Subject: tank cleaning manipulator, new design

Hello,

We are a small machine shop that builds waterblast gear to order for cleaning contractors. They want a tank cleaning manipulator. It sits on a tank's roof manway and aims one water jet inside, steered by camera from a control stand, so that nobody enters the tank. We expect ten a year, mostly single orders.

The jet runs at 1000 bar and 130 l/min. It must reach all round with no blind sector, and point anywhere from level to straight down. A level jet is needed at any depth from 450 to 800 mm below the manway flange. Near the bottom of that range the nozzle must also get 400 mm out from the middle of the opening; that change may wait until the pump is off. All other aiming happens under full pressure. A full turn may take 30 s. If the air fails, the jet must stay where it points.

It bolts to an API 650 roof manhole of 24 inches: neck 600 mm in bore, flange 762 mm across, twenty M16 bolts on a 699 mm circle. Our hoses are 22 mm outside, end in M24 x 1.5 with a 24 degree cone, and may bend to a radius of 130 mm under pressure. The stand gives air at 6.3 bar through three valves, and three separate intrinsically safe 12 V supplies, 10 W in all, for camera and lights. Tanks can hold flammable vapour, so anything electrical must suit zone 0, group IIB. Expect residues, spray and hosing down.

Two people carry it onto the roof: 45 kg at most, without hoses.

Parts and assembly should stay under 15,000 euros. At ten a year we can bear one cheap shaping tool, but no moulds or casting patterns. Two fitters build each machine.

Regards

# The design

## What the jet asks of the structure

Water at 1000 bar leaves at √(2 × 10⁸ / 1000) = 447 m/s. At 2.17 kg/s it pushes back with 970 N. Two cases size the machine:

- **Jet square to the mast, at full depth.** The reaction tries to swing the mast about whatever holds it at the manway.
- **Jet straight down.** The 970 N lifts the mast.

The jet's line crosses the tilt axis and lies in one plane with the slew axis, so neither of those drives has to resist it.

## Getting 800 mm down and 400 mm out

| Question | Chosen | Alternative at the brief's limits | Why it loses |
|---|---|---|---|
| Depth | Straight mast sliding through a slewing disc | Folding arm, elbow halfway: 970 × 0.4 = 390 Nm | Large reducer in the spray |
| Moving the mast | Pinion in slots along the mast | Air cylinder, 50 bore, 350 stroke: 1240 N | Air is springy; the mast jumps when the jet starts |
| Reaching out | 20° lean, clamped by hand | Powered lean: about 770 Nm | Another drive, for a move that may wait for the pump |
| Nozzle angle | Air cylinder on a crank | Worm drive at the nozzle | Third gearbox, inside the tank |
| End of slew | Floating dog, ±185° | Fixed stop | Its own width leaves a blind sector |

The feed is 500 mm. It puts the tilt axis 401 to 901 mm below the flange. At full lean and full depth, with a level jet, the nozzle's tip is 451 mm from the slew axis.

## One gearbox for slew and feed

The cost aim settles this: both axes use the same air motor, worm and housing. The motor gives 1.6 Nm at 750 rpm. With 40:1 and a worm efficiency of 0.56, the output is 36 Nm at 18.75 rpm.

**Slew.** A 17-tooth pinion drives a 136-tooth ring through an idler: 8:1, 14°/s and 36 × 8 × 0.81 = 234 Nm. The need is friction: 2 Nm in the water swivel, and an estimated 15 Nm in the slew bearing before seal drag. The surplus comes with the shared gearbox, and the stop must take the 327 Nm of stall.

**Feed.** The 12-tooth pinion has a pitch radius of 25.4 mm, so it gives 0.9 × 36 / 0.0254 = 1280 N at 50 mm/s. With a level jet at full depth the rollers carry 3.2 and 4.1 kN; at a bush friction of 0.1 that drags about 225 N. The worst mix of thrust and drag is at 110° down, on the small rollers: 911 + 218 = 1130 N, less the mast's weight.

A worm with a 4.8° lead may creep, so each motor has a spring-applied 3 Nm brake. On the feed it holds 3 × 40 / 0.0254 = 4.7 kN even without friction.

## Mast, rollers and the hand-set lean

The mast is a 60 mm square aluminium extrusion, 1070 long, with raised corner tracks. At the lower rollers it carries 970 × 0.809 = 785 Nm, about 52 MPa through the slots, where 6061-T6 yields near 240; the notch at the slots' corners and fatigue are still to be worked out, and may ask for a thicker wall. The nozzle moves back some 7 mm, which the operator corrects by camera.

Four large rollers stand on the diagonal that the jet loads. Four small ones run on eccentric axles, which take up the play.

The carriage leans on a 16 mm pin and is clamped between two slotted quadrants. The jet asks 970 × 0.814 = 790 Nm. An M12 bolt at 35 kN, two faces at a friction of 0.1 and a lever of 0.15 m hold 1050 Nm. That depends on a properly tightened bolt: if the clamp slips, a level jet drives the mast to the upright end of the slots and swings its head at the roof.

Two M8 screws therefore lock the lean at 0, 10 or 20°, each through a hole in a quadrant into the side plate behind it. At a radius of 136 mm the 790 Nm put 5.8 kN on the pair, and one screw alone yields near 8.5 kN in shear. While the lean is set, both are parked in the disc, where the model shows them.

## Nozzle under 1000 bar

The tilt cylinder, 25 bore and 78 stroke, turns the nozzle from 5° up to 110° down. Going 10° up would bring the crank within 22° of its dead centre and cut its lever to 20.5 mm. At 5° up the crank's flat back therefore lands on a nose of the foot, which keeps it off the mast and spares the cylinder's end. A stop at 99° would leave the jet 11° short of straight down at full lean. At 110° the rod's clevis passes the nozzle block with about 1 mm to spare. The cylinder pulls with 260 N. The crank's lever is at least 24.6 mm, which gives 6.4 Nm. Nozzle weight, swivel and bushes ask about 4 Nm. Pilot-operated check valves lock both chambers if air fails.

Each threaded water joint in the nozzle seats on a land round a face O-ring. At the lance the pressure acts on 13.5 mm, so it pulls with 14.3 kN. A torque of 50 Nm preloads the joint to at least 16.6 kN. Weep holes show a leaking seal before it loads the thread.

## Hoses that neither wind up nor kink

Water enters at a fixed elbow on the cover. A jumper hose arches to a swivel on the mast's cap, in line with the slew axis when the mast is upright. The tank hose travels with the mast through an acetal fairlead in the disc.

The air, camera and earth lines that cross the slew are strapped to the jumper and twist half a turn each way. The feed motor's tubes roll in a guide on the carriage. The cylinder's tubes and the camera cable run inside the mast. Camera and lamps keep three separate circuits through one junction box.

## Materials for ten a year

| Pieces | Material | Process and what it asks |
|---|---|---|
| Cover, slew rings, disc | Aluminium 6061-T6 | Laser-cut blanks, then bored or milled; flat forms |
| Ring gear | Aluminium 7075-T6 | Hobbed; the flange stays below the tooth roots |
| Pinions, idler, shafts | Stainless 420 | Cut soft, hardened, ground on their fits |
| Worms | 16MnCr5 | Case-hardened, flanks polished |
| Housings, cheeks, spine, quadrants, foot | Aluminium 6061-T6 | Milled from solid; the worm's seats bored in one set-up |
| Mast | Aluminium 6061-T6 | Extruded, sawn, slotted: the one shaping tool |
| Nozzle block, lance, holder, nut | Stainless 316, cold-worked | Milled or turned |
| Pins, axles, stops, clevis | Stainless 316 | Turned or milled |
| Tube guide, pinion guard | PA12 | Nylon powder printing; no mould |

Motors, wheels, bearings, cylinder, valve, swivels, hoses, camera and lamps are bought.

## Building and servicing it

The fitters build the slew ring on the bench and fit it to the cover, then bolt down its gearbox from above. The carriage, with its feed drive and mast, is built on the bench and lowered through the disc. The hinge pin, quadrants, lock screws and clamp follow, then the nozzle and lines. The tank hose passes the bare hole with its nut on; the fairlead's two halves then close round it, so a hose changes without cutting its ends. Both gearboxes come off by four screws from outside, the feed's once the tube guide and pinion guard are off and the pinion's set screw is loosened. That frees the mast to drop, so it must first be run down to its lower stop or, if the feed is dead, hung by its lifting eye.

## Check against the brief

| Target | Verdict |
|---|---|
| 1000 bar, 130 l/min | To be tested: proof test behind a shield |
| All round | Met: 370° |
| Level to straight down | Met: 5° up to 110° down when upright; full lean takes 20° of that, which leaves 110 - 20 = 90°, with nothing spare, so the rod must be set to it on assembly |
| Level jet, 450 to 800 mm | Met: 401 to 901 mm |
| Nozzle 400 mm out | Met with a level jet in the lowest 150 mm of feed: up to 451 mm |
| Turn in 30 s | Met by calculation: 26 s |
| Holds without air | To be tested: brakes and lock valve |
| Aiming under full pressure | To be tested: feed 1280 N for 1130 N, tilt 6.4 Nm for about 4 Nm, both before the hose's drag, which must be measured |
| Manway, hose ends, air, 12 V and 10 W | Met: 762 mm cover, twenty M16 on 699 mm; M24 x 1.5, 24° cone; three valves at 6.3 bar; 4 + 3 + 3 = 10 W |
| Residues, spray, hosing down | To be tested: slew ring and gearboxes are sealed; the buyer must name the residues that aluminium and seals have to stand |
| Hose radius 130 mm | To be tested: an estimated 137 mm at the upper stop and full lean; thin, so the hose must not be cut short. The jumper's radius at full lean isn't worked out yet, and may move the inlet |
| Zone 0, IIB | To be assessed: camera and lamps are rated for it; the junction box, the aluminium mast and the jet's static charge still need an ignition assessment |
| 45 kg | To be weighed: budget 32 kg, sum of the pieces about 37 kg; that is 5 kg over budget but 8 kg under the brief's limit, so the budget can be raised |
| 15,000 euros | Not costed, so quotes must be summed before release; the shared gearbox, hand lean and lack of moulds serve it |

Weak spots that stay open:

- The roof round the manway is out of the jet's reach; the brief asks for nothing above level.
- The steel pinion presses the aluminium slots with an estimated 450 MPa, and they begin to yield near 1.8 × 240 = 430 MPa: pinion and slots must get wider, then pass a life test for wear.
- The slew bearing's moment rating must be confirmed for 970 × 0.915 = 890 Nm.
- The extrusion's least batch may last for years.
- The lean's lock screws are moved by hand. If both stay parked, only the clamp holds the lean, and a slip under the jet swings the mast's head at the roof. The pump may start only when the disc's two parking holes are empty. An interlock must see to that; the model has none yet.

design.py (build123d, millimetres) builds the pieces and their assembly, and ends with product, the parts list, where each made piece names the folder of its shop programs. Its other words: bodies: what moves as one, the first standing still; joins: how the copies of a body hold; joints: a tree, each at 0 in the pose drawn; stops: copies that meet at the end of a range; loops: pins that close a linkage; couples: gears, screws, belts and cables; followers: pushed along until they touch; cables: drawn only; order: each copy with the way it comes from, and how far; show: about six seconds of the product at work; stands: false if it is held, hung or bolted down; mounted: what a wall, door or bench holds; pushed: stays until it is moved on; carries: the load of its use; yearly: how many are made in a year; spec: the ratings, loads, sizes and flows of such a product; drives: what moves each axis; tools: tool points with their payload. Part 1 of 4:

FILE: design.py
"""Tank cleaning manipulator: one 1000 bar water jet on a mast that slews, leans and feeds through a manway cover."""

import math
from functools import cache

from build123d import *


X, Y, Z = Vector(1, 0, 0), Vector(0, 1, 0), Vector(0, 0, 1)
UP = (Align.CENTER, Align.CENTER, Align.MIN)
DOWN = (Align.CENTER, Align.CENTER, Align.MAX)


def polar(radius, angle, z=0):
    return Vector(radius * math.cos(math.radians(angle)), radius * math.sin(math.radians(angle)), z)


def swung(point, angle):
    """A point of a side view, turned about its origin."""
    return Vector(*point).rotate(Axis.Z, angle)


def lifted(points, z):
    return [Vector(tuple(p)[0], tuple(p)[1], z) for p in points]


# Standard holes and fits
LEAD_IN = 0.5
SLIP_PLAY = 0.03
PILOT_PLAY = 0.05
RUNNING_PLAY = 0.06
END_PLAY = 0.2
BEARING_FLOAT = 0.1
PRESS, DOWEL_PRESS = 0.01, 0.02
PITCH = {3: 0.5, 4: 0.7, 5: 0.8, 6: 1, 8: 1.25, 10: 1.5, 12: 1.75, 16: 2}
FINE = 1.5
CLEAR = {3: 3.4, 4: 4.5, 5: 5.5, 6: 6.6, 8: 9, 10: 11, 16: 17.5}
CBORE_D = 11
FLAT_HEAD = 2.24
DOWEL_D, DOWEL_L = 6, 12
CLIP_GROOVE, CLIP_ROOM, CLIP_T, CLIP_OD = 7, 1, 0.9, 14  # DIN 6799
SERRATED = {6: (6.4, 10, 0.7), 8: (8.4, 13, 0.8)}  # safety washers

# Manway and cover. Heights count from the deck, the underside of the retaining ring.
MANWAY_BORE, MANWAY_WALL, MANWAY_DEPTH, MANWAY_FLANGE = 600, 5, 83.5, 10
COVER_D, COVER_CIRCLE, COVER_HOLE = 762, 699, 19  # API 650 roof manhole, 24 in
COVER_Z, COVER_T = 8, 8  # precision plate, within 0.1: it sets the grip on the slew bearing
COVER_EDGE = 0.5  # the rim's chamfer, on both sides
GASKET_T, GASKET_SQUEEZED = 3, 2.5
COVER_TOP, FLANGE_TOP = COVER_Z + COVER_T, COVER_Z - GASKET_SQUEEZED
COVER_HOLES = [polar(COVER_CIRCLE / 2, 9 + 18 * k) for k in range(20)]
SPARE_D, SPARE_HOLES = 5.5, [polar(216, a) for a in (25, 29.5)]
LAMP_THREAD, LAMP_D, LAMP_H, LAMP_R, LAMP_ANGLES = 16, 32, 24, 279, (50, 230)
LAMPS = [polar(LAMP_R, a, COVER_TOP) for a in LAMP_ANGLES]
EARTH_ANGLE, LUG_T, LUG_L, LUG_BARREL = 144, 0.8, 20, 3
EARTH = polar(322, EARTH_ANGLE, COVER_TOP)
HANDLE_R, HANDLE_ANGLES, HANDLE_SPAN, HANDLE_D, HANDLE_H, HANDLE_BEND, HANDLE_THREAD = 312, (90, 270), 120, 14, 55, 20, 15
HANDLE_FEET = [Vector(0, s * HANDLE_SPAN / 2) for s in (-1, 1)]

# Slew rings
DRIVE_ANGLE = -10
SLEW_RANGE = 185
RING_OD, RING_ID, BOLT_CIRCLE = 388, 308, 370
RING_BOLTS = [polar(BOLT_CIRCLE / 2, 20 * k) for k in range(1, 18)]
DRIVE_SCREWS = [polar(203, a) for a in (-12.5, 12.5)]
RACE_ID, RACE_OD, RACE_W, RACE_Z, RACE_LAND = 320, 346, 13, 13, 4.5  # thin four-point bearing
RACE_TOP = RACE_Z + RACE_W
SHIM_T, SHIM_NIP, SHIM_PLAY = 0.5, 0.04, 0.3  # each of its rings lies on a shim, whose thickness is picked on assembly to give this nip
SHIM_Z = RACE_Z - SHIM_T + SHIM_NIP
LAND_Z = 9.5
LIP_GROOVE = (157, 162.5, 6.5)  # inner radius, outer radius, floor
CORD_GROOVE = (175.5, 179.5, 5.7)
HOUSING_OD, HOUSING_TOP = 384, 29
LOBE_REACH, LOBE_W, LOBE_R, LOBE_BLEND = 265, 106, 20, 12
LID_TOP, LID_CEILING, LID_ID, LID_ROOM = 48, 44, 294, 350
LID_GROOVE = (160.5, 164.5, 45.5)  # inner radius, outer radius, roof
PINION_ROOM, PINION_CEILING, HUB_WELL, HUB_WELL_Z = 53, 42, 40, 17.5
LID_DOWEL = polar(184, 170)
NIPPLE_THREAD, NIPPLE_WAY = 6, polar(1, 310)
NIPPLE_AT = NIPPLE_WAY * HOUSING_OD / 2 + Z * 36

# Slew stop: a striker under the lid's roof pushes a dog to the end of its groove in the ring gear. Arcs and swing count to each side.
DOG_R, DOG_GROOVE_W, DOG_FLOOR, DOG_PLAY, DOG_DRAIN = 153, 12, 34, 0.3, 6
STRIKER_ANGLE, STRIKER_ARC, DOG_ARC = 100, 3, 4
DOG_ANGLE, DOG_SWING = STRIKER_ANGLE - 180, SLEW_RANGE - 180 + STRIKER_ARC + DOG_ARC

# Slew gears. The idler sets the gearbox 40 clear of all that turns past it
SLEW_MODULE, RING_TEETH, PINION_TEETH, SLEW_BACKLASH = 2.5, 136, 17, 0.15
IDLER_AT = X * SLEW_MODULE * (RING_TEETH + PINION_TEETH) / 2
PINION_AT = IDLER_AT + X * SLEW_MODULE * PINION_TEETH
GEAR_ID, GEAR_Z, GEAR_TOP, GEAR_CBORE = 286, 30, 40, 6.5
GEAR_SCREWS = [polar(152, DOG_ANGLE + 180 + 28.5 * (k - 5.5)) for k in range(12)]  # they leave room for the dog's groove
STRIKER_Z = GEAR_TOP + DOG_PLAY
PINION_Z, PINION_FACE, PINION_HUB, PINION_FOOT = 29.5, 12, 34, 18.5
PINION_TOP = PINION_Z + PINION_FACE
SLEW_SET_SCREW = Vector(PINION_HUB / 2, 0, (PINION_FOOT + PINION_Z) / 2)
IDLER_PIN, IDLER_PIN_L, IDLER_BORE, IDLER_NOSE_D, IDLER_NOSE = 12, 30, 14, 22, 0.4

# Worm gearbox, about its output shaft, with the mounting face at z = 0
WORM_MODULE, WHEEL_TEETH, WORM_D, WORM_BACKLASH = 1.5, 40, 18, 0.2
LEAD_ANGLE = math.degrees(math.asin(WORM_MODULE / WORM_D))
WORM_LEAD = math.pi * WORM_MODULE / math.cos(math.radians(LEAD_ANGLE))
WORM_ROOT, WORM_TIP = WORM_D / 2 - 1.25 * WORM_MODULE, WORM_D / 2 + WORM_MODULE
WHEEL_D = WHEEL_TEETH * WORM_LEAD / math.pi
WORM_X, WORM_Z = round((WHEEL_D + WORM_D) / 2, 1), 22
WORM_L, WORM_NECK, WORM_SHOULDER, TANG_W, TANG_L, TANG_R = 28, 14, 27, 4, 6, 0.5
WORM_BEARING, LOWER_BEARING, UPPER_BEARING = (12, 28, 8), (20, 42, 12), (20, 32, 7)  # 7001, 6004 and 6804
WORM_SHIM = (20, WORM_BEARING[1] - 2 * PILOT_PLAY, BEARING_FLOAT)  # DIN 988, picked to leave the worm 0.02 to 0.05 of end play
WORM_SEAT, LOWER_SEAT, UPPER_SEAT = (size[1] - PRESS for size in (WORM_BEARING, LOWER_BEARING, UPPER_BEARING))
LOWER_BEARING_Z, UPPER_BEARING_Z = 3, 39
CASE_FLOOR, CASE_H = LOWER_BEARING_Z + LOWER_BEARING[2], UPPER_BEARING_Z + UPPER_BEARING[2]
CASE_BACK, CASE_FRONT, CASE_HALF, CASE_R, CASE_ROOM = 37, 58, 38, 12, 67
SPIGOT_D, SPIGOT_H = 50, 4
EAR_T, EAR_RIM, EAR_BLEND, EAR_X, EAR_Y = 6.5, 6, 5.5, (-13, 8), 44.5
EAR_SCREWS = [(x, s * EAR_Y) for x in EAR_X for s in (-1, 1)]
SHAFT_D, COLLAR_D, SEAL_D, SEAL_W, SEAL_Z = 20, 25, 30, 5, -3
WHEEL_FACE, WHEEL_OD, WHEEL_CORE, WHEEL_HUB, WHEEL_NOSE_D, WHEEL_NOSE = 12, WHEEL_D + 3 * WORM_MODULE, 44, 34, 27.5, 2
WHEEL_Z = WORM_Z - WHEEL_FACE / 2
CASE_LID_T, CASE_PILOT, BOSS_D, BOSS_Z, BOSS_RELIEF = 4, 2, 40, 38, 28
CASE_SCREWS = [(-27, -27), (-27, 27), (19, -32.5), (19, 32.5)]
CAP_W, CAP_T, CAP_R, CAP_SPIGOT, CAP_RECESS = 38, 6, 5, CASE_HALF - WORM_SHOULDER - WORM_BEARING[2] - BEARING_FLOAT, 23
CAP_SCREWS = [(x, y) for x in (-14, 14) for y in (-14, 14)]
KEY_W, KEY_L, KEY_SEAT, KEYWAY_TO = 6, 22, 3.5, 12.8  # DIN 6885
WHEEL_KEY, SLEW_KEY, FEED_KEY = 27.5, -17, -33  # their middles
MOTOR_D, MOTOR_L, MOTOR_PORT, MOTOR_RPM, MOTOR_NM = 32, 146, 8, 750, 1.6

# Mast, about the middle of its lower end
MAST_X, MAST_FOOT = -34, -590
MAST_W, MAST_R, TRACK_W, TRACK_H = 60, 3, 14, 2
MAST_L, BORE_X, BORE_Y, BORE_R = 1070, 46, 50, 2
MAST_HALF = MAST_W / 2
WEB = MAST_HALF - TRACK_H
SLOT_L, SLOT_W, SLOT_R, SLOT_COUNT, SLOTS_BELOW = 19, 8.5, 3.5, 77, 51  # at the mouth
SLOT_FLANK, SLOT_DEPTH = 20, WEB - BORE_X / 2  # the slots' walls slope like a rack's flanks
WINDOW_W, WINDOW_L, WINDOW_Z = 28, 68, 156
FOOT_SCREW_Z = 16
FEED_UP, FEED_DOWN = 230, 270  # the upper stop keeps the tank hose above its least radius at any lean

# Feed pinion, 6 diametral pitch, with its pitch line sunk into the slots
FEED_MODULE, FEED_TEETH, FEED_SHIFT, FEED_BACKLASH, PITCH_SINK = 25.4 / 6, 12, 0.3, 0.25, 1.2
FEED_R, SLOT_PITCH = FEED_MODULE * FEED_TEETH / 2, math.pi * FEED_MODULE
FEED_TIP, FEED_ROOT_R, FEED_FACE, FEED_HUB_L = FEED_R + (1 + FEED_SHIFT) * FEED_MODULE, 2.1, 12, 12
FEED_SET_SCREW = Vector(PINION_HUB / 2, 0, (FEED_FACE + FEED_HUB_L) / 2)
FEED_X, FEED_Z = MAST_X + WEB - PITCH_SINK + FEED_R, 100
FIRST_SLOT = FEED_Z - SLOTS_BELOW * SLOT_PITCH - MAST_FOOT

# Bracket and carriage. Side views count from the hinge.
LARGE_ROLLER, SMALL_ROLLER, ROLLER_FLANGE = 26, 13, 4.5  # radii
ROLLER_GRIP = 0.03
HINGE_X, HINGE_Z, LEAN_RANGE = MAST_X - MAST_HALF - LARGE_ROLLER, -86, 20
DISC_Z, DISC_TOP, DISC_FLOOR = 10, 28, 14
CHEEK_Y, CHEEK_T, CHEEK_R, CHEEK_FRONT, CHEEK_ARM, CHEEK_KNEE, CHEEK_BLEND = 33, 12, 24, 125, 12, 74, 20
CHEEK_TOP = DISC_Z - HINGE_Z
CHEEK_WINDOW, CHEEK_WINDOW_R = [(1, 75), (32, 75), (1, 23)], 5
CHEEK_SCREWS, CHEEK_DOWEL, CHEEK_CBORE = (-14, 42, 54), 18, 7
TIE_W, TIE_SCREWS = 8, (-22, 22)
TIE_X = HINGE_X + CHEEK_FRONT - TIE_W / 2
PIN_D, PIN_THREAD, PIN_END, PIN_COLLAR = 16, 12, 18, 20
SPINE_W, SPINE_BACK, SPINE_FRONT, SPINE_EYE, SPINE_HEAD, SPINE_TOP = 28, 2, 24, 14, 123, 177
HINGE_BUSH = (16, 18, 12, 24)  # bore, outside, length, flange
ROLLER_Y = SPINE_W / 2 + 1 + END_PLAY
SPINE_MID = (SPINE_BACK + SPINE_FRONT) / 2
SPINE_SCREWS, CLAMP = [(SPINE_MID, 131), (SPINE_MID, 169)], (SPINE_MID, 150)
CLAMP_BOLT, CLAMP_HOLE = 12, 12.2
CLAMP_WASHER = (13.5, 24, 8)  # DIN 7989, thick enough to bridge the quadrant's slot
UPPER_AXLES, LOWER_AXLE = 249, 110
AXLES = [(LARGE_ROLLER + MAST_W + LARGE_ROLLER, UPPER_AXLES), (LARGE_ROLLER - SMALL_ROLLER, UPPER_AXLES),
         (LARGE_ROLLER + MAST_W + SMALL_ROLLER, LOWER_AXLE)]
AXLE_RECESS, AXLE_THREAD, ECCENTRIC, TOMMY_D = 1, 13, 0.6, 5
AXLE_SCREWS = AXLES[:1] + [(x, y + ECCENTRIC) for x, y in AXLES[1:]]
LARGE_BUSH, SMALL_BUSH = (16, 18, 15), (12, 14, 15)
FEED_AT = (FEED_X - HINGE_X, FEED_Z - HINGE_Z)
PLATE_T, PLATE_R, PLATE_NOSE = 6, 8, 11
PLATE_Y = CHEEK_Y + PLATE_T
PLATE_OUTLINE = [(2, 123), (2, 260), (127, 260), (143, 230), (143, 144), (110, 126), (110, 83), (70, 123)]
IDLER_BUSH = (15, 17, 9, 23)
GUARD_R, GUARD_WALL, GUARD_HALF, GUARD_LIP, GUARD_BOSS, GUARD_HOLE, GUARD_SCREWS = 35, 2, 29.5, 21, 9, 3.9, [(-8, -38), (20, -33)]
QUADRANT_T, QUADRANT_FOOT, QUADRANT_SPAN, QUADRANT_RIM, QUADRANT_BLEND = 8, 25, (-22, 66), 12, 9
QUADRANT_Y, QUADRANT_Z = PLATE_Y + 0.05, DISC_TOP - HINGE_Z
QUADRANT_SCREWS, QUADRANT_SCREW_Y = (-14, 22, 58), 16
LOCK_AT, LOCK_STEP, LOCK_PARK = (34, 132), 10, (-8, 12)  # two M8 screws lock the lean in steps; they are drawn parked in the disc, as while it is set
STOP_W, STOP_H, STOP_L, STOP_SCREWS, STOP_GRIP, STOP_THREAD, STOP_CBORE = 16, 17, 28, (-7, 7), 7.5, 5, 10
STOPS = [HINGE_Z - SPINE_EYE - FEED_UP - STOP_L / 2 - MAST_FOOT, HINGE_Z + UPPER_AXLES + PIN_COLLAR / 2 + FEED_DOWN + STOP_L / 2 - MAST_FOOT]

# Disc
OPENING = [(-133, -100, 16.5), (-108, 0, 31.5), (-28, 27, 40)]  # from x, to x, half width
OPENING_R, POCKET_R, POCKET_CORNER, POCKET_Y, POCKET_LAND = 5.5, 134, 9, 70, 45
HOSE_HOLE, HOSE_AT = 44, Vector(-37, 97)  # it passes the hose's nuts, 34.6 over their corners
PAD_TOP, PAD_REACH = 17, 5  # the fairlead's seat in the pocket
FAIRLEAD_THROAT, FAIRLEAD_NOSE, FAIRLEAD_RECESS = 36, 5, 0.5
FAIRLEAD_L, FAIRLEAD_W, FAIRLEAD_SCREWS = 68, 50, [Vector(27.5, y) for y in (-10, 10)]
FAIRLEAD_SEAT, FAIRLEAD_H = PAD_TOP - DISC_Z, 2 * FAIRLEAD_NOSE
DISC_FAIRLEAD_SCREWS = [HOSE_AT + p * s + Z * PAD_TOP for s in (1, -1) for p in FAIRLEAD_SCREWS]
DISC_CHEEK_SCREWS = [Vector(HINGE_X + x, s * (CHEEK_Y + CHEEK_T / 2), DISC_TOP) for s in (-1, 1) for x in CHEEK_SCREWS]
DISC_DOWELS = [Vector(HINGE_X + CHEEK_DOWEL, s * (CHEEK_Y + CHEEK_T / 2), DISC_Z) for s in (-1, 1)]
DISC_QUADRANT_SCREWS = [Vector(HINGE_X + x, s * (QUADRANT_Y + QUADRANT_SCREW_Y), DISC_TOP) for s in (-1, 1) for x in QUADRANT_SCREWS]
DISC_TIE_SCREWS = [Vector(TIE_X, y, DISC_TOP) for y in TIE_SCREWS]
DISC_LOCK_SCREWS = [Vector(x, QUADRANT_Y + QUADRANT_SCREW_Y, DISC_TOP) for x in LOCK_PARK]
DISC_GEAR_SCREWS = [p.rotate(Axis.Z, DRIVE_ANGLE) + Z * RACE_TOP for p in GEAR_SCREWS]

# Water inlet on the cover, M24 x 1.5 with 24 degree cone
HOSE_D, HOSE_THREAD, HOSE_NUT, HOSE_END_L, WATER_BORE = 22, 24, 30, 46, 9
INLET_R, INLET_ANGLE, INLET_T, INLET_W, INLET_FOOT, INLET_H, INLET_HOLE = 322, 162, 8, 64, 30, 52, 24.5
UNION_BODY, UNION_NECK, UNION_REACH = 30, 20, 26  # the reach leaves room for a spanner on the hose's nut
UNION_PORT = Vector(-UNION_BODY / 2, 0, -UNION_REACH)
INLET_Z = INLET_T + END_PLAY + UNION_BODY / 2
INLET_SCREWS = [Vector(-12, y) for y in (-23, 23)]
WHIP_HOLE, WHIP_HOLES = 9, [Vector(INLET_T, y, 42) for y in (-22, 22)]

# Water swivel on the mast's cap, in line with the slew axis
CROWN_AT, CROWN_H, CROWN_PORT, CROWN_HEX, CROWN_THREAD = -X * MAST_X, 62, 26, 8, 12
CROWN_SCREWS = [Vector(0, y) for y in (-12, 12)]
BEND_REACH, BEND_DROP, BEND_R = 68, 64, 26  # the hose's 90 degree end

# Mast head and foot
HEAD_T, HEAD_PLUG, PLUG_PLAY, PLUG_R, HEAD_SCREW = 10, 24, 0.2, 3, 12
PLUG_HALF = BORE_Y / 2 - PLUG_PLAY
GLAND_THREAD, HEAD_GLANDS = 12, [(-14, 13), (4, 0), (-14, -13)]
LIFT_AT, LIFT_THREAD = Vector(74, 0), 8
MAST_EARTH = Vector(-MAST_HALF, 20, MAST_L - 16)
FOOT_PLUG, FOOT_BACK, FOOT_HEEL, FOOT_BOSS, FOOT_WEB, DRAIN_D = 28, -2, 43, 16, 8, 10
TILT_X, TILT_Z = 31, -35
TILT_BUSH = (20, 23, 7, 30)
DRAIN = Vector(-12.5, 0, FOOT_PLUG)

# Nozzle: x along the jet from the tilt axis
TILT_POSE, TILT_UP, TILT_DOWN = 22, 5, 110  # straight down at full lean, too; further up, the crank nears its dead centre
HUB_R, HUB_W, HUB_L, BLOCK_D, BLOCK_L, BLOCK_CHAMFER = 15, 42, 12, 40, 52, 2
FORK_W, TRUNNION_L = HUB_W + TILT_BUSH[1] - TILT_BUSH[0] + 2 * END_PLAY, MAST_HALF - HUB_W / 2
CRANK, CRANK_R, CRANK_W, CRANK_ROOT, CRANK_BLEND = (28, 36.5), 10, 10, (18, 44), 6.5
LANCE_D, LANCE_PITCH, LANCE_THREAD, LANCE_NOSE, LANCE_NOSE_D, LANCE_EDGE = 20, 1, 12, 6, 18.7, 0.1
SOCKET_L, SOCKET_THREAD = LANCE_THREAD + LANCE_NOSE, LANCE_THREAD + 2.5
# Each joint seats on the land round its O-ring. Preloads are for paste at a friction of 0.15 to 0.10; the lands stay under the 205 MPa of soft 316.
#   lance, both ends: 50 Nm, 16.6 to 24.2 kN against an end load of 14.3, on 126 mm2: 193 MPa at most
#   swivel's shaft:   40 Nm, 14.5 to 21.2 kN against 11.3, on 109 mm2: 195 MPa
#   nozzle nut:       24 Nm, 9.8 to 14.0 kN against 7.9, on 75 mm2: 186 MPa
CORD, CORD_ROOM, LANCE_RING, SWIVEL_RING, TIP_RING = 1.5, 1.15, 10.5, 9, 7  # O-rings
VANE_D, VANE_L, VANE_HOLE, VANE_CIRCLE = 10, 20, 2.4, 6.2
VANE_HOLES = [Vector(0, 0), *(polar(VANE_CIRCLE / 2, 60 * k) for k in range(6))]
SWIVEL_THREAD, SWIVEL_PITCH, SWIVEL_GRIP, SWIVEL_DEPTH, SWIVEL_BORE, WATER_END = 18, 1, 9, 12, 8, -5
TRUNNION_THREAD, TRUNNION_PITCH, TRUNNION_GRIP, TRUNNION_RELIEF, TRUNNION_HEX, TRUNNION_HEAD = 10, 1, 8, 2, 14, 4
CLAMP_COLLAR_D, CLAMP_COLLAR_W = 37, 11
HOLDER_X, HOLDER_D, HOLDER_L, TIP_THREAD, TIP_L, TIP_RELIEF, TIP_NOSE_D, TIP_BORE = 140, 31, 24, 16, 12, 2.5, 14, 7
HOLDER_FLATS, HOLDER_FLATS_Z, HOLDER_BORE = 27, 10, 6  # the bore is too small for the orifice's nose, which fits one way only
NUT_D, NUT_FLATS, NUT_L, NUT_COLLAR, NUT_GAP, NUT_THREAD = 22, 20, 18, 7, 1, 12.5
ORIFICE_D, ORIFICE_W, ORIFICE_BORE = 14, 4, 2.6
WEEP_D, WEEP_RISE = 2, 1.3  # each joint is vented between its seal and its thread
BLOCK_WEEPS = [(Vector(-HUB_R, HUB_W / 2 - SWIVEL_DEPTH + WEEP_RISE), -X), (Vector(BLOCK_L - SOCKET_L + WEEP_RISE, 0, -BLOCK_D / 2), -Z)]
NUT_DEPTH = TIP_L - NUT_GAP + ORIFICE_W
HOLDER_WEEP, NUT_WEEP = Vector(0, HOLDER_FLATS / 2, SOCKET_L - WEEP_RISE), Vector(0, NUT_FLATS / 2, NUT_DEPTH - WEEP_RISE)
JET_X = HOLDER_X + HOLDER_L + NUT_GAP + NUT_L
WATER_BAR, JET_NEWTONS = 1000, 970
SWIVEL_D, SWIVEL_FROM, SWIVEL_TO, SWIVEL_PORT = 38, 38, 86, (-10, 72)  # its port: height, distance from the jet

# Tilt cylinder, 25 bore
EYE_X, EYE_Z, EYE_PIN, EYE_HEAD, EYE_W, EYE_GAP = 56, 216, 8, 14, 20, 10.6
ANCHOR_T, ANCHOR_W, ANCHOR_H, ANCHOR_EAR, ANCHOR_SCREWS = 6, 54, 24, 9, (-20, 20)
CYLINDER_BORE, CYLINDER_TUBE, CYLINDER_CAP, CYLINDER_STEPS, ROD_D, ROD_PITCH, PISTON_L = 25, 27, 30, (12, 28, 132, 156, 174), 10, 1.25, 24
CYLINDER_PORTS, PORT_REACH = (20, 145), 22
CLEVIS_L, CLEVIS_SLOT, CLEVIS_W, ROD_THREAD = 27, 17, 18, 22
AIR_BAR = 6.3
VALVE_Z, VALVE_SCREWS, VALVE_SCREW_Y, VALVE_H, VALVE_PORTS, VALVE_Y, VALVE_RUN = 131, (-53, 53), -22, 30, (32, -28), -36, (10, 44)


def crank_pin(down):
    """The rod's pin in the mast's side view, with the nozzle so many degrees down."""
    return Vector(TILT_X, TILT_Z) + swung(CRANK, -down)


ROD_LINE = crank_pin(TILT_POSE) - Vector(EYE_X, EYE_Z)
ROD_IN, ROD_OUT = ((crank_pin(a) - Vector(EYE_X, EYE_Z)).length - ROD_LINE.length for a in (-TILT_UP, TILT_DOWN))

# Camera on its arm, 1 inch balls
BALL_D, BALL_NECK, BALL_Z, BALL_REACH, BALL_SCREWS = 25, 10, 50, 26, (-20, 20)
ARM_SPAN, ARM_R, ARM_WAIST, ARM_END, ARM_GAP, ARM_ROLL, KNOB_Z, KNOB_L = 74, 18, 15, 10, 11, 47, 50, 60
ARM_POCKET, KNOB_THREAD = 3, 20  # the pocket keeps the bolt's head from turning
STEM_SWING, STEM_TWIST, STEM_L = 69, 7, 42
SADDLE_L, SADDLE_W, SADDLE_H, SADDLE_BASE, SADDLE_NOTCH, SADDLE_SCREWS, RIB_W = 44, 20, 18, 7, 12, (-14, 14), 10
SADDLE_SCREW_X, CHANNEL_W = (SADDLE_BASE + SADDLE_H) / 2, RIB_W + PILOT_PLAY
CAMERA_X, CAMERA_D, CAMERA_L, BEZEL_L, WINDOW_D, PLUG_L = 41, 45, 50, 3, 36, 44

# Air panel and junction box on the cover
VOLTS = 12
PANEL_T, PANEL_W, PANEL_FOOT, PANEL_H, PANEL_R, PANEL_ANGLE = 2, 140, 20, 52, 306, 126
UNION_Z, UNION_THREAD, UNION_HOLE, UNION_PITCH = 36, 14, 14.5, 22
PANEL_SCREWS = [Vector(12, k * UNION_PITCH) for k in (-2, 2)]
UNIONS = [UNION_PITCH * (k - 2.5) for k in range(6)]
BOX_R, BOX_ANGLE, BOX_X, BOX_Y, BOX_H, BOX_WALL, BOX_FLOOR, BOX_CORNER, BOX_POCKET_R = 284, 198, 84, 104, 28, 5, 4, 5, 13
BOX_EARS, BOX_EAR_W = [Vector(24, y) for y in (-59, 59)], 16
BOX_SCREWS = [(x, y) for x in (-36.5, 36.5) for y in (-46.5, 46.5)]
BOX_GASKET_T, GASKET_SQUEEZE, BOX_LID_T, BOX_PORT_Z = 3, 1, 3, 15
BOX_PORTS = [(way * size / 2 + Z * BOX_PORT_Z, way) for way, size in ((X, BOX_X), (-X, BOX_X), (Y, BOX_Y), (-Y, BOX_Y))]
BOARD_X, BOARD_Y, BOARD_T, BOARD_Z, BOARD_HOLE, POST_D = 44, 62, 1.6, 10, 3.2, 8
BOARD_SCREWS = [(x, y) for x in (-16, 16) for y in (-25, 25)]

# The feed motor's two tubes roll as a hanging loop from the mast's cap to a guide on the carriage. Places count from the slew axis and the deck
LOOP_X, LOOP_R, LOOP_LOW, LOOP_SPARE = 70, 27, 72, 10  # the moving leg; the bend's radius and its lowest centre; the fixed leg's least length
GUIDE_WALL, GUIDE_ROOM, GUIDE_MOUTH, GUIDE_SLOPE, GUIDE_SHELF, GUIDE_DRAIN = 2.5, 12, 178, (86, 104), 5, 8
UNION_STEM, UNION_HEAD, UNION_RIM = 16, 14, 11
LOOP_LANES = [PLATE_Y - UNION_PITCH / 2 - k * UNION_PITCH for k in (1, 0)]
GUIDE_Y, GUIDE_TOP = sum(LOOP_LANES) / 2, LOOP_LOW + (FEED_UP + FEED_DOWN) / 2 + LOOP_SPARE + UNION_STEM
GUIDE_EAR, GUIDE_EAR_T, GUIDE_SCREWS = ((34, 74), (90, 146)), 9, [(44, z) for z in (82, 110, 138)]
HEAD_UNIONS = [Vector(LOOP_X - MAST_X, y) for y in LOOP_LANES]
GUIDE_UNIONS = [Vector(LOOP_X + 2 * LOOP_R, y, GUIDE_TOP) for y in LOOP_LANES]

# Lines that are strapped round the jumper hose, by their angle about it
BUNDLE_R, BUNDLE_ANGLES = 15, {"earth": 15, "tilt blue": 75, "tilt red": 135, "feed red": 195, "feed blue": 255, "camera": 315}
STRAP_GRIP, STRAP_T, STRAP_W = 3.7, 1.5, 25
ARCH_LEG, ARCH_SLANT, ARCH_AT, ARCH_R = Vector(322, 0, 360), 6, Vector(172, 0, 880), 182

# Frames. The nozzle's tip, the lowest point, is at z = 0.
DECK = round(-MAST_FOOT - TILT_Z - swung((JET_X - 1, -NUT_D / 2), -TILT_POSE).Y, 1)
BASE = Pos(0, 0, DECK)
FIXED = BASE * Rot(0, 0, DRIVE_ANGLE)
SIDE = Rot(90, 0, 0)
HINGE = BASE * Pos(HINGE_X, 0, HINGE_Z) * SIDE
MAST = BASE * Pos(MAST_X, 0, MAST_FOOT)
GEARBOXES = [FIXED * Pos(PINION_AT + Z * LID_TOP), HINGE * Pos(*FEED_AT, PLATE_Y)]
WORM = Pos(WORM_X, 0, WORM_Z) * Rot(-90, 0, 0)
TILT = MAST * Pos(TILT_X, 0, TILT_Z)
NOZZLE = TILT * Rot(0, TILT_POSE, 0)
JET = NOZZLE * Rot(0, 90, 0)
CYLINDER = MAST * Pos(EYE_X, 0, EYE_Z) * Rot(0, math.degrees(math.atan2(ROD_LINE.X, ROD_LINE.Y)), 0)
CLEVIS = CYLINDER * Pos(0, 0, ROD_LINE.length)
VALVE = MAST * Pos(MAST_HALF, 0, VALVE_Z)
ARM = MAST * Pos(0, -MAST_HALF - BALL_REACH, BALL_Z) * Rot(0, -ARM_ROLL, 0) * Rot(0, 0, -90)
STEM = ARM * Pos(ARM_SPAN, 0, 0) * Rot(0, 0, -STEM_SWING) * Rot(-STEM_TWIST, 0, 0)
SADDLE = STEM * Pos(STEM_L, 0, 0)
CAMERA = SADDLE * Pos(CAMERA_X, 0, 0)
CROWN = MAST * Pos(CROWN_AT + Z * (MAST_L + HEAD_T))
HOSE_PORT = TILT * Pos(-SWIVEL_D / 2, SWIVEL_PORT[1], SWIVEL_PORT[0]) * Rot(0, -90, 0)
PANEL_ON_COVER, BOX_ON_COVER, INLET_ON_COVER = (Rot(0, 0, a) * Pos(r, 0, COVER_TOP) for r, a in ((PANEL_R, PANEL_ANGLE), (BOX_R, BOX_ANGLE), (INLET_R, INLET_ANGLE)))
HANDLES_ON_COVER = [Rot(0, 0, a) * Pos(HANDLE_R, 0, COVER_TOP) for a in HANDLE_ANGLES]
PANEL, JUNCTION, INLET = FIXED * PANEL_ON_COVER, FIXED * BOX_ON_COVER, FIXED * INLET_ON_COVER
COVER_TAPS = [(PANEL_ON_COVER * Pos(p)).position for p in PANEL_SCREWS] + [(BOX_ON_COVER * Pos(p)).position for p in BOX_EARS]
INLET_TAPS = [(INLET_ON_COVER * Pos(p)).position for p in INLET_SCREWS]
HANDLE_SCREWS = [(handle * Pos(p)).position for handle in HANDLES_ON_COVER for p in HANDLE_FEET]
SLEW_CASE_SCREWS = [PINION_AT + Vector(p) for p in EAR_SCREWS]
FEED_CASE_SCREWS = [(FEED_AT[0] + x, FEED_AT[1] + y) for x, y in EAR_SCREWS]
PLATE_GUARD_SCREWS = [(FEED_AT[0] + x, FEED_AT[1] + y) for x, y in GUARD_SCREWS]
PLATE_GUIDE_SCREWS = [(x - HINGE_X, z - HINGE_Z) for x, z in GUIDE_SCREWS]
SLEW_SHAFT_END, FEED_SHAFT_END = PINION_FOOT - LID_TOP, -2 * PLATE_Y
FEED_SHAFT_STEP = -PLATE_Y - FEED_FACE / 2 - 1

# Screw holes of the mast: mouths, the way they face, size
MAST_TAPS = {
    "foot, near": ([Vector(0, -WEB, FOOT_SCREW_Z)], -Y, 8),
    "foot, far": ([Vector(0, WEB, FOOT_SCREW_Z)], Y, 8),
    "head, near": ([Vector(0, -WEB, MAST_L - HEAD_SCREW)], -Y, 6),
    "head, far": ([Vector(0, WEB, MAST_L - HEAD_SCREW)], Y, 6),
    "earth": ([MAST_EARTH], -X, 6),
    "ball": ([Vector(x, -MAST_HALF, BALL_Z) for x in BALL_SCREWS], -Y, 5),
    "anchor": ([Vector(MAST_HALF, y, EYE_Z) for y in ANCHOR_SCREWS], X, 6),
    "valve": ([Vector(MAST_HALF, VALVE_SCREW_Y, VALVE_Z + z) for z in VALVE_SCREWS], X, 4),
    "stops": ([Vector(-WEB, 0, z + dz) for z in STOPS for dz in STOP_SCREWS], -X, STOP_THREAD),
}
MAST_CLEAR = [name for name in MAST_TAPS if name.startswith(("foot", "head"))]


# ---------------------------------------------------------------- features

def facing(points, way=Z):
    """Places at the points, with their z along the way that a hole's mouth or a screw's head faces."""
    return [Plane(origin=Vector(p), z_dir=way).location for p in points]


def hole(d, depth):
    Cylinder(d / 2, depth, align=DOWN, mode=Mode.SUBTRACT)


def countersink(d, mouth):
    Cone(d / 2, mouth / 2, (mouth - d) / 2, align=DOWN, mode=Mode.SUBTRACT)


def seat(d, depth):
    """A fitting bore with its lead-in."""
    hole(d, depth)
    countersink(d, d + 2 * LEAD_IN)


def core_depth(depth, pitch):
    return depth + 1.6 * pitch


def tapped(d, depth, pitch=None):
    """A blind thread over its core hole."""
    pitch = pitch or PITCH[d]
    hole(d, depth)
    hole(round(d - pitch, 1), core_depth(depth, pitch))


def flat_head_hole(d, depth):
    hole(CLEAR[d], depth)
    countersink(CLEAR[d], FLAT_HEAD * d)


def outline(points, plane=Plane.XZ):
    with BuildSketch(plane) as sketch:
        Polygon(*points, align=None)
    return sketch.sketch


def hexagon(flats, z=0):
    with BuildSketch(Plane.XY.offset(z)) as sketch:
        RegularPolygon(flats / 2, 6, major_radius=False)
    return sketch.sketch


def sleeve(bore, d, z0, z1, edge=LEAD_IN):
    """Half section of a ring or pin with its ends broken."""
    r, big = bore / 2, d / 2
    return outline([(r, z0), (big - edge, z0), (big, z0 + edge), (big, z1 - edge), (big - edge, z1), (r, z1)])


def tangent(point, centre, radius, hand):
    """Where a line from the point touches the circle."""
    reach = Vector(*point) - Vector(*centre)
    touch = Vector(*centre) + reach.normalized().rotate(Axis.Z, hand * math.degrees(math.acos(radius / reach.length))) * radius
    return touch.X, touch.Y


def corners_at(sketch, *points):
    return [sketch.vertices().sort_by_distance(Vector(*p))[0] for p in points]


def involute(base, r):
    """Degrees by which an involute has turned at radius r."""
    pressure = math.acos(min(base / r, 1))
    return math.degrees(math.tan(pressure) - pressure)


def gear_outline(module, teeth, backlash, z, shift=0):
    """Involute teeth of 20 degrees, with one on +x."""
    pitch, pressure = module * teeth / 2, math.radians(20)
    base, tip, root = pitch * math.cos(pressure), pitch + (1 + shift) * module, pitch - (1.25 - shift) * module
    start, thickness = max(base, root), module * (math.pi / 2 + 2 * shift * math.tan(pressure)) - backlash
    half = lambda r: math.degrees(thickness / 2 / pitch) + involute(base, pitch) - involute(base, r)
    edges = []
    for k in range(teeth):
        at = lambda r, side, k=k: polar(r, 360 * k / teeth + side * half(r), z)
        for side in (-1, 1):
            edges.append(Edge.make_three_point_arc(at(start, side), at((start + tip) / 2, side), at(tip, side)))
            if root < base:
                edges.append(Edge.make_line(at(root, side), at(start, side)))
        edges.append(Edge.make_three_point_arc(at(tip, -1), at(tip, 0), at(tip, 1)))
        edges.append(Edge.make_three_point_arc(at(root, 1), at(root, 0, k + 0.5), at(root, -1, k + 1)))
    return Face(Wire(edges))


def keyed_bore(z0, z1):
    """The bore of a wheel on an output shaft."""
    with Locations((0, 0, z1)):
        seat(SHAFT_D, z1 - z0)
    with Locations(*facing([Z * z0], -Z)):
        countersink(SHAFT_D, SHAFT_D + 2 * LEAD_IN)
    with Locations((0, 0, z0)):
        Box(KEYWAY_TO, KEY_W, z1 - z0, align=(Align.MIN, Align.CENTER, Align.MIN), mode=Mode.SUBTRACT)


def bent_section(points, thickness):
    """Side view of a wall that turns at an inner radius of one thickness; the points lie on its middle."""
    with BuildSketch(Plane.XZ) as sketch:
        with BuildLine():
            FilletPolyline(*points, radius=1.5 * thickness)
        trace(line_width=thickness)
    return sketch.sketch


# ---------------------------------------------------------------- cover and slew rings

def make_manway():
    r, top = MANWAY_BORE / 2, FLANGE_TOP
    with BuildPart() as part:
        revolve(outline([(r, top), (COVER_D / 2, top), (COVER_D / 2, top - MANWAY_FLANGE), (r + MANWAY_WALL, top - MANWAY_FLANGE),
                         (r + MANWAY_WALL, top - MANWAY_DEPTH), (r, top - MANWAY_DEPTH)]), Axis.Z)
        with Locations(*lifted(COVER_HOLES, top)):
            hole(COVER_HOLE, MANWAY_FLANGE)
    return part.part


def make_cover_gasket():
    with BuildPart() as part:
        with BuildSketch():
            Circle(COVER_D / 2)
            Circle(MANWAY_BORE / 2, mode=Mode.SUBTRACT)
            with Locations(*COVER_HOLES):
                Circle(COVER_HOLE / 2, mode=Mode.SUBTRACT)
        extrude(amount=GASKET_T)
    return part.part


def make_cover():
    with BuildPart() as part:
        with BuildSketch(Plane.XY.offset(COVER_Z)):
            Circle(COVER_D / 2)
        extrude(amount=COVER_T)
        chamfer(part.edges().filter_by(GeomType.CIRCLE), COVER_EDGE)
        with Locations((0, 0, COVER_TOP)):
            seat(RACE_OD + PILOT_PLAY, COVER_T)
        for points, d in ((COVER_HOLES, CLEAR[16]), (RING_BOLTS, CLEAR[6]), (SPARE_HOLES, SPARE_D), (LAMPS, LAMP_THREAD), (COVER_TAPS, 5), ([EARTH], 6), (INLET_TAPS, 8)):
            with Locations(*lifted(points, COVER_TOP)):
                hole(d, COVER_T)
        with Locations(*facing(lifted(DRIVE_SCREWS + HANDLE_SCREWS, COVER_Z), -Z)):
            flat_head_hole(6, COVER_T)
    return part.part


def make_handle():
    with BuildPart() as part:
        with BuildLine():
            FilletPolyline(HANDLE_FEET[0], *lifted(HANDLE_FEET, HANDLE_H), HANDLE_FEET[1], radius=HANDLE_BEND)
        with BuildSketch(Plane(HANDLE_FEET[0])):
            Circle(HANDLE_D / 2)
        sweep()
        with Locations(*facing(HANDLE_FEET, -Z)):
            hole(6, HANDLE_THREAD)
    return part.part


def make_retaining_ring():
    inner, outer, rim = RING_ID / 2, RING_OD / 2, (RACE_OD - PILOT_PLAY) / 2
    (lip0, lip1, lip_z), (cord0, cord1, cord_z) = LIP_GROOVE, CORD_GROOVE
    with BuildPart() as part:
        revolve(outline([(inner, LEAD_IN), (inner + LEAD_IN, 0), (outer - 2 * LEAD_IN, 0), (outer, 2 * LEAD_IN), (outer, COVER_Z),
                         (cord1, COVER_Z), (cord1, cord_z), (cord0, cord_z), (cord0, COVER_Z),
                         (rim, COVER_Z), (rim, SHIM_Z - LEAD_IN), (rim - LEAD_IN, SHIM_Z), (RACE_OD / 2 - RACE_LAND, SHIM_Z), (RACE_OD / 2 - RACE_LAND, LAND_Z),
                         (lip1, LAND_Z), (lip1, lip_z), (lip0, lip_z), (lip0, LAND_Z), (inner, LAND_Z)]), Axis.Z)
        with Locations(*lifted(RING_BOLTS, COVER_Z)):
            hole(CLEAR[6], COVER_Z)
    return part.part


def make_outer_shim():
    return make_ring(RACE_OD - 2 * RACE_LAND, RACE_OD - SHIM_PLAY, SHIM_T)


def make_inner_shim():
    return make_ring(RACE_ID + SHIM_PLAY, RACE_ID + 2 * RACE_LAND, SHIM_T)


def lobed_outline(z):
    """Outline of the slew housing and its lid, with the lobe for the idler and the pinion."""
    with BuildSketch(Plane.XY.offset(z)) as sketch:
        Circle(HOUSING_OD / 2)
        RectangleRounded(LOBE_REACH, LOBE_W, LOBE_R, align=(Align.MIN, Align.CENTER))
        fillet(corners_at(sketch, (HOUSING_OD / 2, LOBE_W / 2), (HOUSING_OD / 2, -LOBE_W / 2)), LOBE_BLEND)
    return sketch.sketch


def make_slew_housing():
    height = HOUSING_TOP - COVER_TOP
    with BuildPart() as part:
        extrude(lobed_outline(COVER_TOP), height)
        with Locations(*facing([Z * COVER_TOP], -Z)):
            seat(RACE_OD, RACE_TOP - COVER_TOP)
            hole(RACE_OD - 2 * RACE_LAND, height)
        with Locations(IDLER_AT + Z * HOUSING_TOP):
            seat(IDLER_PIN - DOWEL_PRESS, height)
        with Locations(PINION_AT + Z * HOUSING_TOP):
            seat(HUB_WELL, HOUSING_TOP - HUB_WELL_Z)
        for points, d in ((RING_BOLTS, CLEAR[6]), (DRIVE_SCREWS, 6), (SLEW_CASE_SCREWS, 5)):
            with Locations(*lifted(points, HOUSING_TOP)):
                hole(d, height)
        with Locations(LID_DOWEL + Z * HOUSING_TOP):
            seat(DOWEL_D - DOWEL_PRESS, DOWEL_L / 2 + 1)
    return part.part


def pinion_room():
    """Takes the idler and the pinion, and opens into the ring gear's room."""
    with BuildSketch(Plane.XY.offset(HOUSING_TOP)) as sketch:
        SlotCenterPoint((IDLER_AT + PINION_AT) / 2, PINION_AT, PINION_ROOM)
    return sketch.sketch


def sector(inner, outer, middle, arc, z):
    """Part of a ring about the slew axis, with flat radial ends."""
    with BuildSketch(Plane.XY.offset(z)) as sketch:
        with BuildLine():
            rims = [CenterArc((0, 0), r, middle - arc, 2 * arc) for r in (inner, outer)]
            for t in (0, 1):
                Line(rims[0] @ t, rims[1] @ t)
        make_face()
    return sketch.sketch


def striker():
    """It starts inside the lid's bore, which trims it."""
    return sector(LID_ID / 2 - 2, DOG_R + DOG_GROOVE_W / 2, STRIKER_ANGLE, STRIKER_ARC, STRIKER_Z)


def make_slew_lid():
    """The idler's pin and one dowel place it on the housing. The slew's striker is milled with it."""
    height = LID_TOP - HOUSING_TOP
    with BuildPart() as part:
        extrude(lobed_outline(HOUSING_TOP), height)
        with Locations(*facing([Z * HOUSING_TOP], -Z)):
            hole(LID_ROOM, LID_CEILING - HOUSING_TOP)
        extrude(pinion_room(), PINION_CEILING - HOUSING_TOP, mode=Mode.SUBTRACT)
        extrude(striker(), LID_CEILING - STRIKER_Z, dir=Z)
        with Locations((0, 0, LID_TOP)):
            hole(LID_ID, height)
        with BuildSketch(Plane.XY.offset(LID_CEILING)):
            Circle(LID_GROOVE[1])
            Circle(LID_GROOVE[0], mode=Mode.SUBTRACT)
        extrude(amount=LID_GROOVE[2] - LID_CEILING, mode=Mode.SUBTRACT)
        with Locations(PINION_AT + Z * LID_TOP):
            seat(SPIGOT_D, LID_TOP - PINION_CEILING)
        with Locations(*facing([IDLER_AT + Z * PINION_CEILING], -Z)):
            seat(IDLER_PIN + PILOT_PLAY, COVER_TOP + IDLER_PIN_L + END_PLAY - PINION_CEILING)
        for points, d in ((RING_BOLTS, CLEAR[6]), (SLEW_CASE_SCREWS, CLEAR[5])):
            with Locations(*lifted(points, LID_TOP)):
                hole(d, height)
        with Locations(*facing([LID_DOWEL + Z * HOUSING_TOP], -Z)):
            seat(DOWEL_D + PILOT_PLAY, DOWEL_L / 2 + 1)
        with Locations(*facing([NIPPLE_AT], NIPPLE_WAY)):
            hole(NIPPLE_THREAD, (HOUSING_OD - LID_ROOM) / 2 + 1)
    return part.part


def dog_track(middle, arc, width):
    with BuildSketch(Plane.XY.offset(DOG_FLOOR)) as sketch:
        SlotArc(Edge.make_three_point_arc(*(polar(DOG_R, middle + k * arc) for k in (-1, 0, 1))), width)
    return sketch.sketch


def dog_groove():
    """With the notch that drains it into the ring gear's bore."""
    with BuildSketch(Plane.XY.offset(DOG_FLOOR)) as sketch:
        add(dog_track(DOG_ANGLE, DOG_SWING + DOG_ARC, DOG_GROOVE_W).moved(Pos(0, 0, -DOG_FLOOR)))
        with Locations(polar(GEAR_ID / 2, DOG_ANGLE)):
            SlotCenterToCenter(DOG_GROOVE_W, DOG_DRAIN, rotation=DOG_ANGLE)
    return sketch.sketch


def make_stop_dog():
    """Lies in the ring gear's groove, captive under the lid, and lets the slew go a little past a full turn. Origin on the slew axis."""
    width = DOG_GROOVE_W - END_PLAY
    with BuildPart() as part:
        extrude(dog_track(0, DOG_ARC, width), GEAR_TOP - DOG_FLOOR)
        extrude(sector(DOG_R - width / 2, DOG_R + width / 2, 0, DOG_ARC, GEAR_TOP), LID_CEILING - DOG_PLAY - GEAR_TOP, dir=Z)
    return part.part


def disc_pocket(floor):
    """What can be spared round the land that carries the bracket, and its two ribs. Under PAD_TOP it leaves the fairlead's seat."""
    with BuildSketch(Plane.XY.offset(floor)) as sketch:
        Circle(POCKET_R)
        with Locations((POCKET_LAND, 0)):
            Rectangle(2 * POCKET_R, 2 * POCKET_Y, align=(Align.MAX, Align.CENTER), mode=Mode.SUBTRACT)
        with Locations(*((0, s * (POCKET_Y - TIE_W / 2)) for s in (-1, 1))):
            Rectangle(POCKET_R, TIE_W, align=(Align.MIN, Align.CENTER), mode=Mode.SUBTRACT)
        if floor < PAD_TOP:
            with Locations((PAD_REACH, 0)):
                Rectangle(2 * POCKET_R, POCKET_R, align=(Align.MAX, Align.MIN), mode=Mode.SUBTRACT)
        fillet(sketch.vertices().filter_by(lambda v: abs(v.Y) > 1), POCKET_CORNER)
    return sketch.sketch


def make_disc():
    flange, race, pilot = RACE_ID / 2 + RACE_LAND, RACE_ID / 2, (GEAR_ID - PILOT_PLAY) / 2
    height = DISC_TOP - DISC_Z
    with BuildPart() as part:
        revolve(outline([(0, DISC_Z), (flange, DISC_Z), (flange, SHIM_Z), (race, SHIM_Z), (race, RACE_TOP - LEAD_IN), (race - LEAD_IN, RACE_TOP),
                         (pilot, RACE_TOP), (pilot, DISC_TOP - LEAD_IN), (pilot - LEAD_IN, DISC_TOP), (0, DISC_TOP)]), Axis.Z)
        with BuildSketch(Plane.XY.offset(DISC_Z)):
            for x0, x1, half in OPENING:
                with Locations(((x0 + x1) / 2, 0)):
                    RectangleRounded(x1 - x0, 2 * half, OPENING_R)
            with Locations(HOSE_AT):
                Circle(HOSE_HOLE / 2)
        extrude(amount=height, mode=Mode.SUBTRACT)
        for floor in (PAD_TOP, DISC_FLOOR):
            extrude(disc_pocket(floor), DISC_TOP - floor, mode=Mode.SUBTRACT)
        with Locations(HOSE_AT + Z * PAD_TOP):
            countersink(HOSE_HOLE, HOSE_HOLE + 2 * LEAD_IN)
        with Locations(*DISC_FAIRLEAD_SCREWS):
            tapped(3, 5.3)
        with Locations(*DISC_GEAR_SCREWS):
            tapped(6, 10)
        with Locations(*DISC_CHEEK_SCREWS):
            hole(CLEAR[6], height)
            hole(CBORE_D, CHEEK_CBORE)
        with Locations(*DISC_TIE_SCREWS):
            hole(CLEAR[4], height)
        with Locations(*DISC_QUADRANT_SCREWS):
            tapped(6, 13.5)
        with Locations(*DISC_LOCK_SCREWS):
            hole(8, height)
        with Locations(*facing(DISC_DOWELS, -Z)):
            seat(DOWEL_D + PILOT_PLAY, DOWEL_L / 2 + 1)
    return part.part

def make_ring_gear(teeth=True):
    with BuildPart() as part:
        if teeth:
            extrude(gear_outline(SLEW_MODULE, RING_TEETH, SLEW_BACKLASH, GEAR_Z), GEAR_TOP - GEAR_Z, dir=Z)
        else:
            with Locations((0, 0, GEAR_Z)):
                Cylinder(SLEW_MODULE * (RING_TEETH + 2) / 2, GEAR_TOP - GEAR_Z, align=UP)
        with Locations((0, 0, RACE_TOP)):
            Cylinder(RACE_ID / 2 + RACE_LAND, GEAR_Z - RACE_TOP, align=UP)
        with Locations(*facing([Z * RACE_TOP], -Z)):
            seat(GEAR_ID, GEAR_TOP - RACE_TOP)
        with Locations(*lifted(GEAR_SCREWS, GEAR_TOP)):
            hole(CLEAR[6], GEAR_TOP - RACE_TOP)
            hole(CBORE_D, GEAR_CBORE)
        extrude(dog_groove(), GEAR_TOP - DOG_FLOOR, mode=Mode.SUBTRACT)
    return part.part


def small_gear(teeth):
    """The rim that the slew's idler and pinion have in common."""
    with BuildPart() as part:
        if teeth:
            extrude(gear_outline(SLEW_MODULE, PINION_TEETH, SLEW_BACKLASH, PINION_Z), PINION_FACE, dir=Z)
        else:
            with Locations((0, 0, PINION_Z)):
                Cylinder(SLEW_MODULE * (PINION_TEETH + 2) / 2, PINION_FACE, align=UP)
    return part.part


def make_slew_idler(teeth=True):
    low, high = PINION_Z - IDLER_NOSE, PINION_TOP + IDLER_NOSE
    with BuildPart() as part:
        add(small_gear(teeth))
        with Locations((0, 0, low)):
            Cylinder(IDLER_NOSE_D / 2, high - low, align=UP)
        with Locations(*facing([Z * high]), *facing([Z * low], -Z)):
            seat(IDLER_BORE, high - low)
    return part.part


def make_slew_pinion(teeth=True):
    with BuildPart() as part:
        add(small_gear(teeth))
        revolve(sleeve(0, PINION_HUB, PINION_FOOT, PINION_Z + 1), Axis.Z)
        keyed_bore(PINION_FOOT, PINION_TOP)
        with Locations(*facing([SLEW_SET_SCREW], X)):
            hole(5, (PINION_HUB - SHAFT_D) / 2)
    return part.part


# ---------------------------------------------------------------- worm gearbox

def case_outline(z, front):
    with BuildSketch(Plane.XY.offset(z)) as sketch:
        with Locations((-CASE_BACK, 0)):
            Rectangle(CASE_BACK + front, 2 * CASE_HALF, align=(Align.MIN, Align.CENTER))
        fillet(sketch.vertices().group_by(Axis.X)[0], CASE_R)
    return sketch.sketch


def case_foot():
    """The housing's outline with the two ears by which it is screwed on from outside."""
    with BuildSketch() as sketch:
        add(case_outline(0, CASE_FRONT))
        with Locations((sum(EAR_X) / 2, 0)):
            RectangleRounded(EAR_X[1] - EAR_X[0] + 2 * EAR_RIM, 2 * (EAR_Y + EAR_RIM), EAR_RIM)
        fillet(corners_at(sketch, *((x, s * CASE_HALF) for x in (EAR_X[0] - EAR_RIM, EAR_X[1] + EAR_RIM) for s in (-1, 1))), EAR_BLEND)
    return sketch.sketch


def worm_mouths(side):
    """The four tapped holes at one end of the worm's bore."""
    return [Vector(WORM_X + x, side * CASE_HALF, WORM_Z + z) for x, z in CAP_SCREWS]


def make_gearbox_housing():
    with BuildPart() as part:
        extrude(case_outline(0, CASE_FRONT), CASE_H)
        extrude(case_foot(), EAR_T)
        revolve(sleeve(0, SPIGOT_D - PILOT_PLAY, -SPIGOT_H, SPIGOT_H), Axis.Z)
        with Locations((0, 0, CASE_H)):
            seat(CASE_ROOM, CASE_H - CASE_FLOOR)
        with Locations((0, 0, CASE_FLOOR)):
            seat(LOWER_SEAT, LOWER_BEARING[2])
        with Locations(*facing([Z * -SPIGOT_H], -Z)):
            seat(SEAL_D, SPIGOT_H + LOWER_BEARING_Z)
        for side in (-1, 1):
            with Locations(*facing([(WORM_X, side * CASE_HALF, WORM_Z)], Y * side)):
                seat(WORM_SEAT, CASE_HALF)
            with Locations(*facing(worm_mouths(side), Y * side)):
                tapped(4, 8)
        with Locations(*lifted(CASE_SCREWS, CASE_H)):
            tapped(4, 10)
        with Locations(*lifted(EAR_SCREWS, EAR_T)):
            hole(CLEAR[5], EAR_T)
    return part.part


def make_gearbox_lid():
    with BuildPart() as part:
        extrude(case_outline(CASE_H, CASE_BACK), CASE_LID_T)
        revolve(sleeve(0, CASE_ROOM - PILOT_PLAY, CASE_H - CASE_PILOT, CASE_H + CASE_PILOT), Axis.Z)
        with Locations((0, 0, BOSS_Z)):
            Cylinder(BOSS_D / 2, CASE_H - BOSS_Z, align=UP)
        with Locations(*facing([Z * BOSS_Z], -Z)):
            seat(UPPER_SEAT, CASE_H + BEARING_FLOAT - BOSS_Z)
            hole(BOSS_RELIEF, CASE_H + 1 - BOSS_Z)
        with Locations(*lifted(CASE_SCREWS, CASE_H + CASE_LID_T)):
            hole(CLEAR[4], CASE_LID_T)
    return part.part


def worm_flange():
    """The square flange and pilot that the worm's cap and the motor have in common."""
    with BuildPart() as part:
        with BuildSketch():
            RectangleRounded(CAP_W, CAP_W, CAP_R)
        extrude(amount=CAP_T)
        revolve(sleeve(0, WORM_BEARING[1] - PILOT_PLAY, -CAP_SPIGOT, CAP_SPIGOT), Axis.Z)
        with Locations(*facing([Z * -CAP_SPIGOT], -Z)):
            hole(CAP_RECESS, 2)
        with Locations(*lifted(CAP_SCREWS, CAP_T)):
            hole(CLEAR[4], CAP_T)
    return part.part


def make_worm_cap():
    return worm_flange()


def groove_half(r):
    """Half the width of the worm's groove at that radius."""
    return WORM_LEAD / 4 + (r - WORM_D / 2) * math.tan(math.radians(20))


def make_worm(thread=True):
    end, journal, neck, tip = WORM_SHOULDER + WORM_BEARING[2], (WORM_BEARING[0] + PRESS) / 2, WORM_NECK / 2, WORM_TIP
    half = [(tip, WORM_L / 2 - 2), (neck, WORM_L / 2 + 1.5), (neck, WORM_SHOULDER), (journal, WORM_SHOULDER), (journal, end - LEAD_IN), (journal - LEAD_IN, end), (0, end)]
    root, over = WORM_ROOT, tip + 0.5
    with BuildPart() as part:
        revolve(outline([(r, -z) for r, z in half[::-1]] + half), Axis.Z)
        if thread:
            section = outline([(-root, -groove_half(root)), (-root, groove_half(root)), (-over, groove_half(over)), (-over, -groove_half(over))])
            path = Edge.make_helix(WORM_LEAD, WORM_LEAD, WORM_D / 2).rotate(Axis.Z, 180)
            groove = sweep(section, path, is_frenet=True, mode=Mode.PRIVATE)
            for k in range(-4, 4):
                with Locations((0, 0, k * WORM_LEAD)):
                    add(groove, mode=Mode.SUBTRACT)
            with BuildSketch(Plane.YZ):
                with Locations((0, end)):
                    RectangleRounded(TANG_W, 2 * TANG_L, TANG_R)
            extrude(amount=WORM_D, both=True, mode=Mode.SUBTRACT)
    return part.part


def wheel_gap(h):
    """What the worm's thread sweeps out of the wheel, in the plane that lies h above its axis."""
    def flank(r, side):
        swept = []
        for angle in (k / 2 for k in range(-60, 61)):
            point = polar(r, angle)
            reach = Vector(WORM_X - point.X, h)
            if reach.length < WORM_TIP + 0.1:
                middle, half = WORM_LEAD * math.atan2(h, reach.X) / math.tau, (WORM_LEAD + WORM_BACKLASH) / 2 - groove_half(reach.length)
                swept.append(side * (angle - math.degrees((point.Y - middle - side * half) / (WHEEL_D / 2))))
        return polar(r, side * max(swept), WORM_Z + h)

    low, high = WORM_X - math.sqrt(WORM_TIP ** 2 - h ** 2), WHEEL_OD / 2 + 0.2
    left, right = ([flank(low + (high - low) * t, side) for t in (0, 0.25, 0.6, 1)] for side in (-1, 1))
    floor = Wire.make_polygon([right[0], right[0] - X * WORM_MODULE / 4, left[0] - X * WORM_MODULE / 4, left[0]], close=False)
    return Face(Wire([Edge.make_spline(left), Edge.make_line(left[-1], right[-1]), Edge.make_spline(right), *floor.edges()]))


def make_worm_wheel():
    """The bronze rim, throated to wrap the worm."""
    with BuildPart() as part:
        with BuildSketch(Plane.XZ):
            with Locations((WHEEL_CORE / 2, WORM_Z)):
                Rectangle((WHEEL_OD - WHEEL_CORE) / 2, WHEEL_FACE, align=(Align.MIN, Align.CENTER))
            with Locations((WORM_X, WORM_Z)):
                Circle(WORM_D / 2 - WORM_MODULE, mode=Mode.SUBTRACT)
        revolve(axis=Axis.Z)
        gap = loft([wheel_gap((WHEEL_FACE / 2 + 0.2) * k / 2) for k in range(-2, 3)], mode=Mode.PRIVATE)
        with PolarLocations(0, WHEEL_TEETH, 180 / WHEEL_TEETH):
            add(gap, mode=Mode.SUBTRACT)
    return part.part


def make_wheel_hub():
    """The steel centre that the rim is cast on, and that takes the key."""
    with BuildPart() as part:
        with Locations((0, 0, WHEEL_Z)):
            Cylinder(WHEEL_CORE / 2, WHEEL_FACE, align=UP)
            Cylinder(WHEEL_HUB / 2, UPPER_BEARING_Z - WHEEL_NOSE - WHEEL_Z, align=UP)
            Cylinder(WHEEL_NOSE_D / 2, UPPER_BEARING_Z - WHEEL_Z, align=UP)
        keyed_bore(WHEEL_Z, UPPER_BEARING_Z)
    return part.part
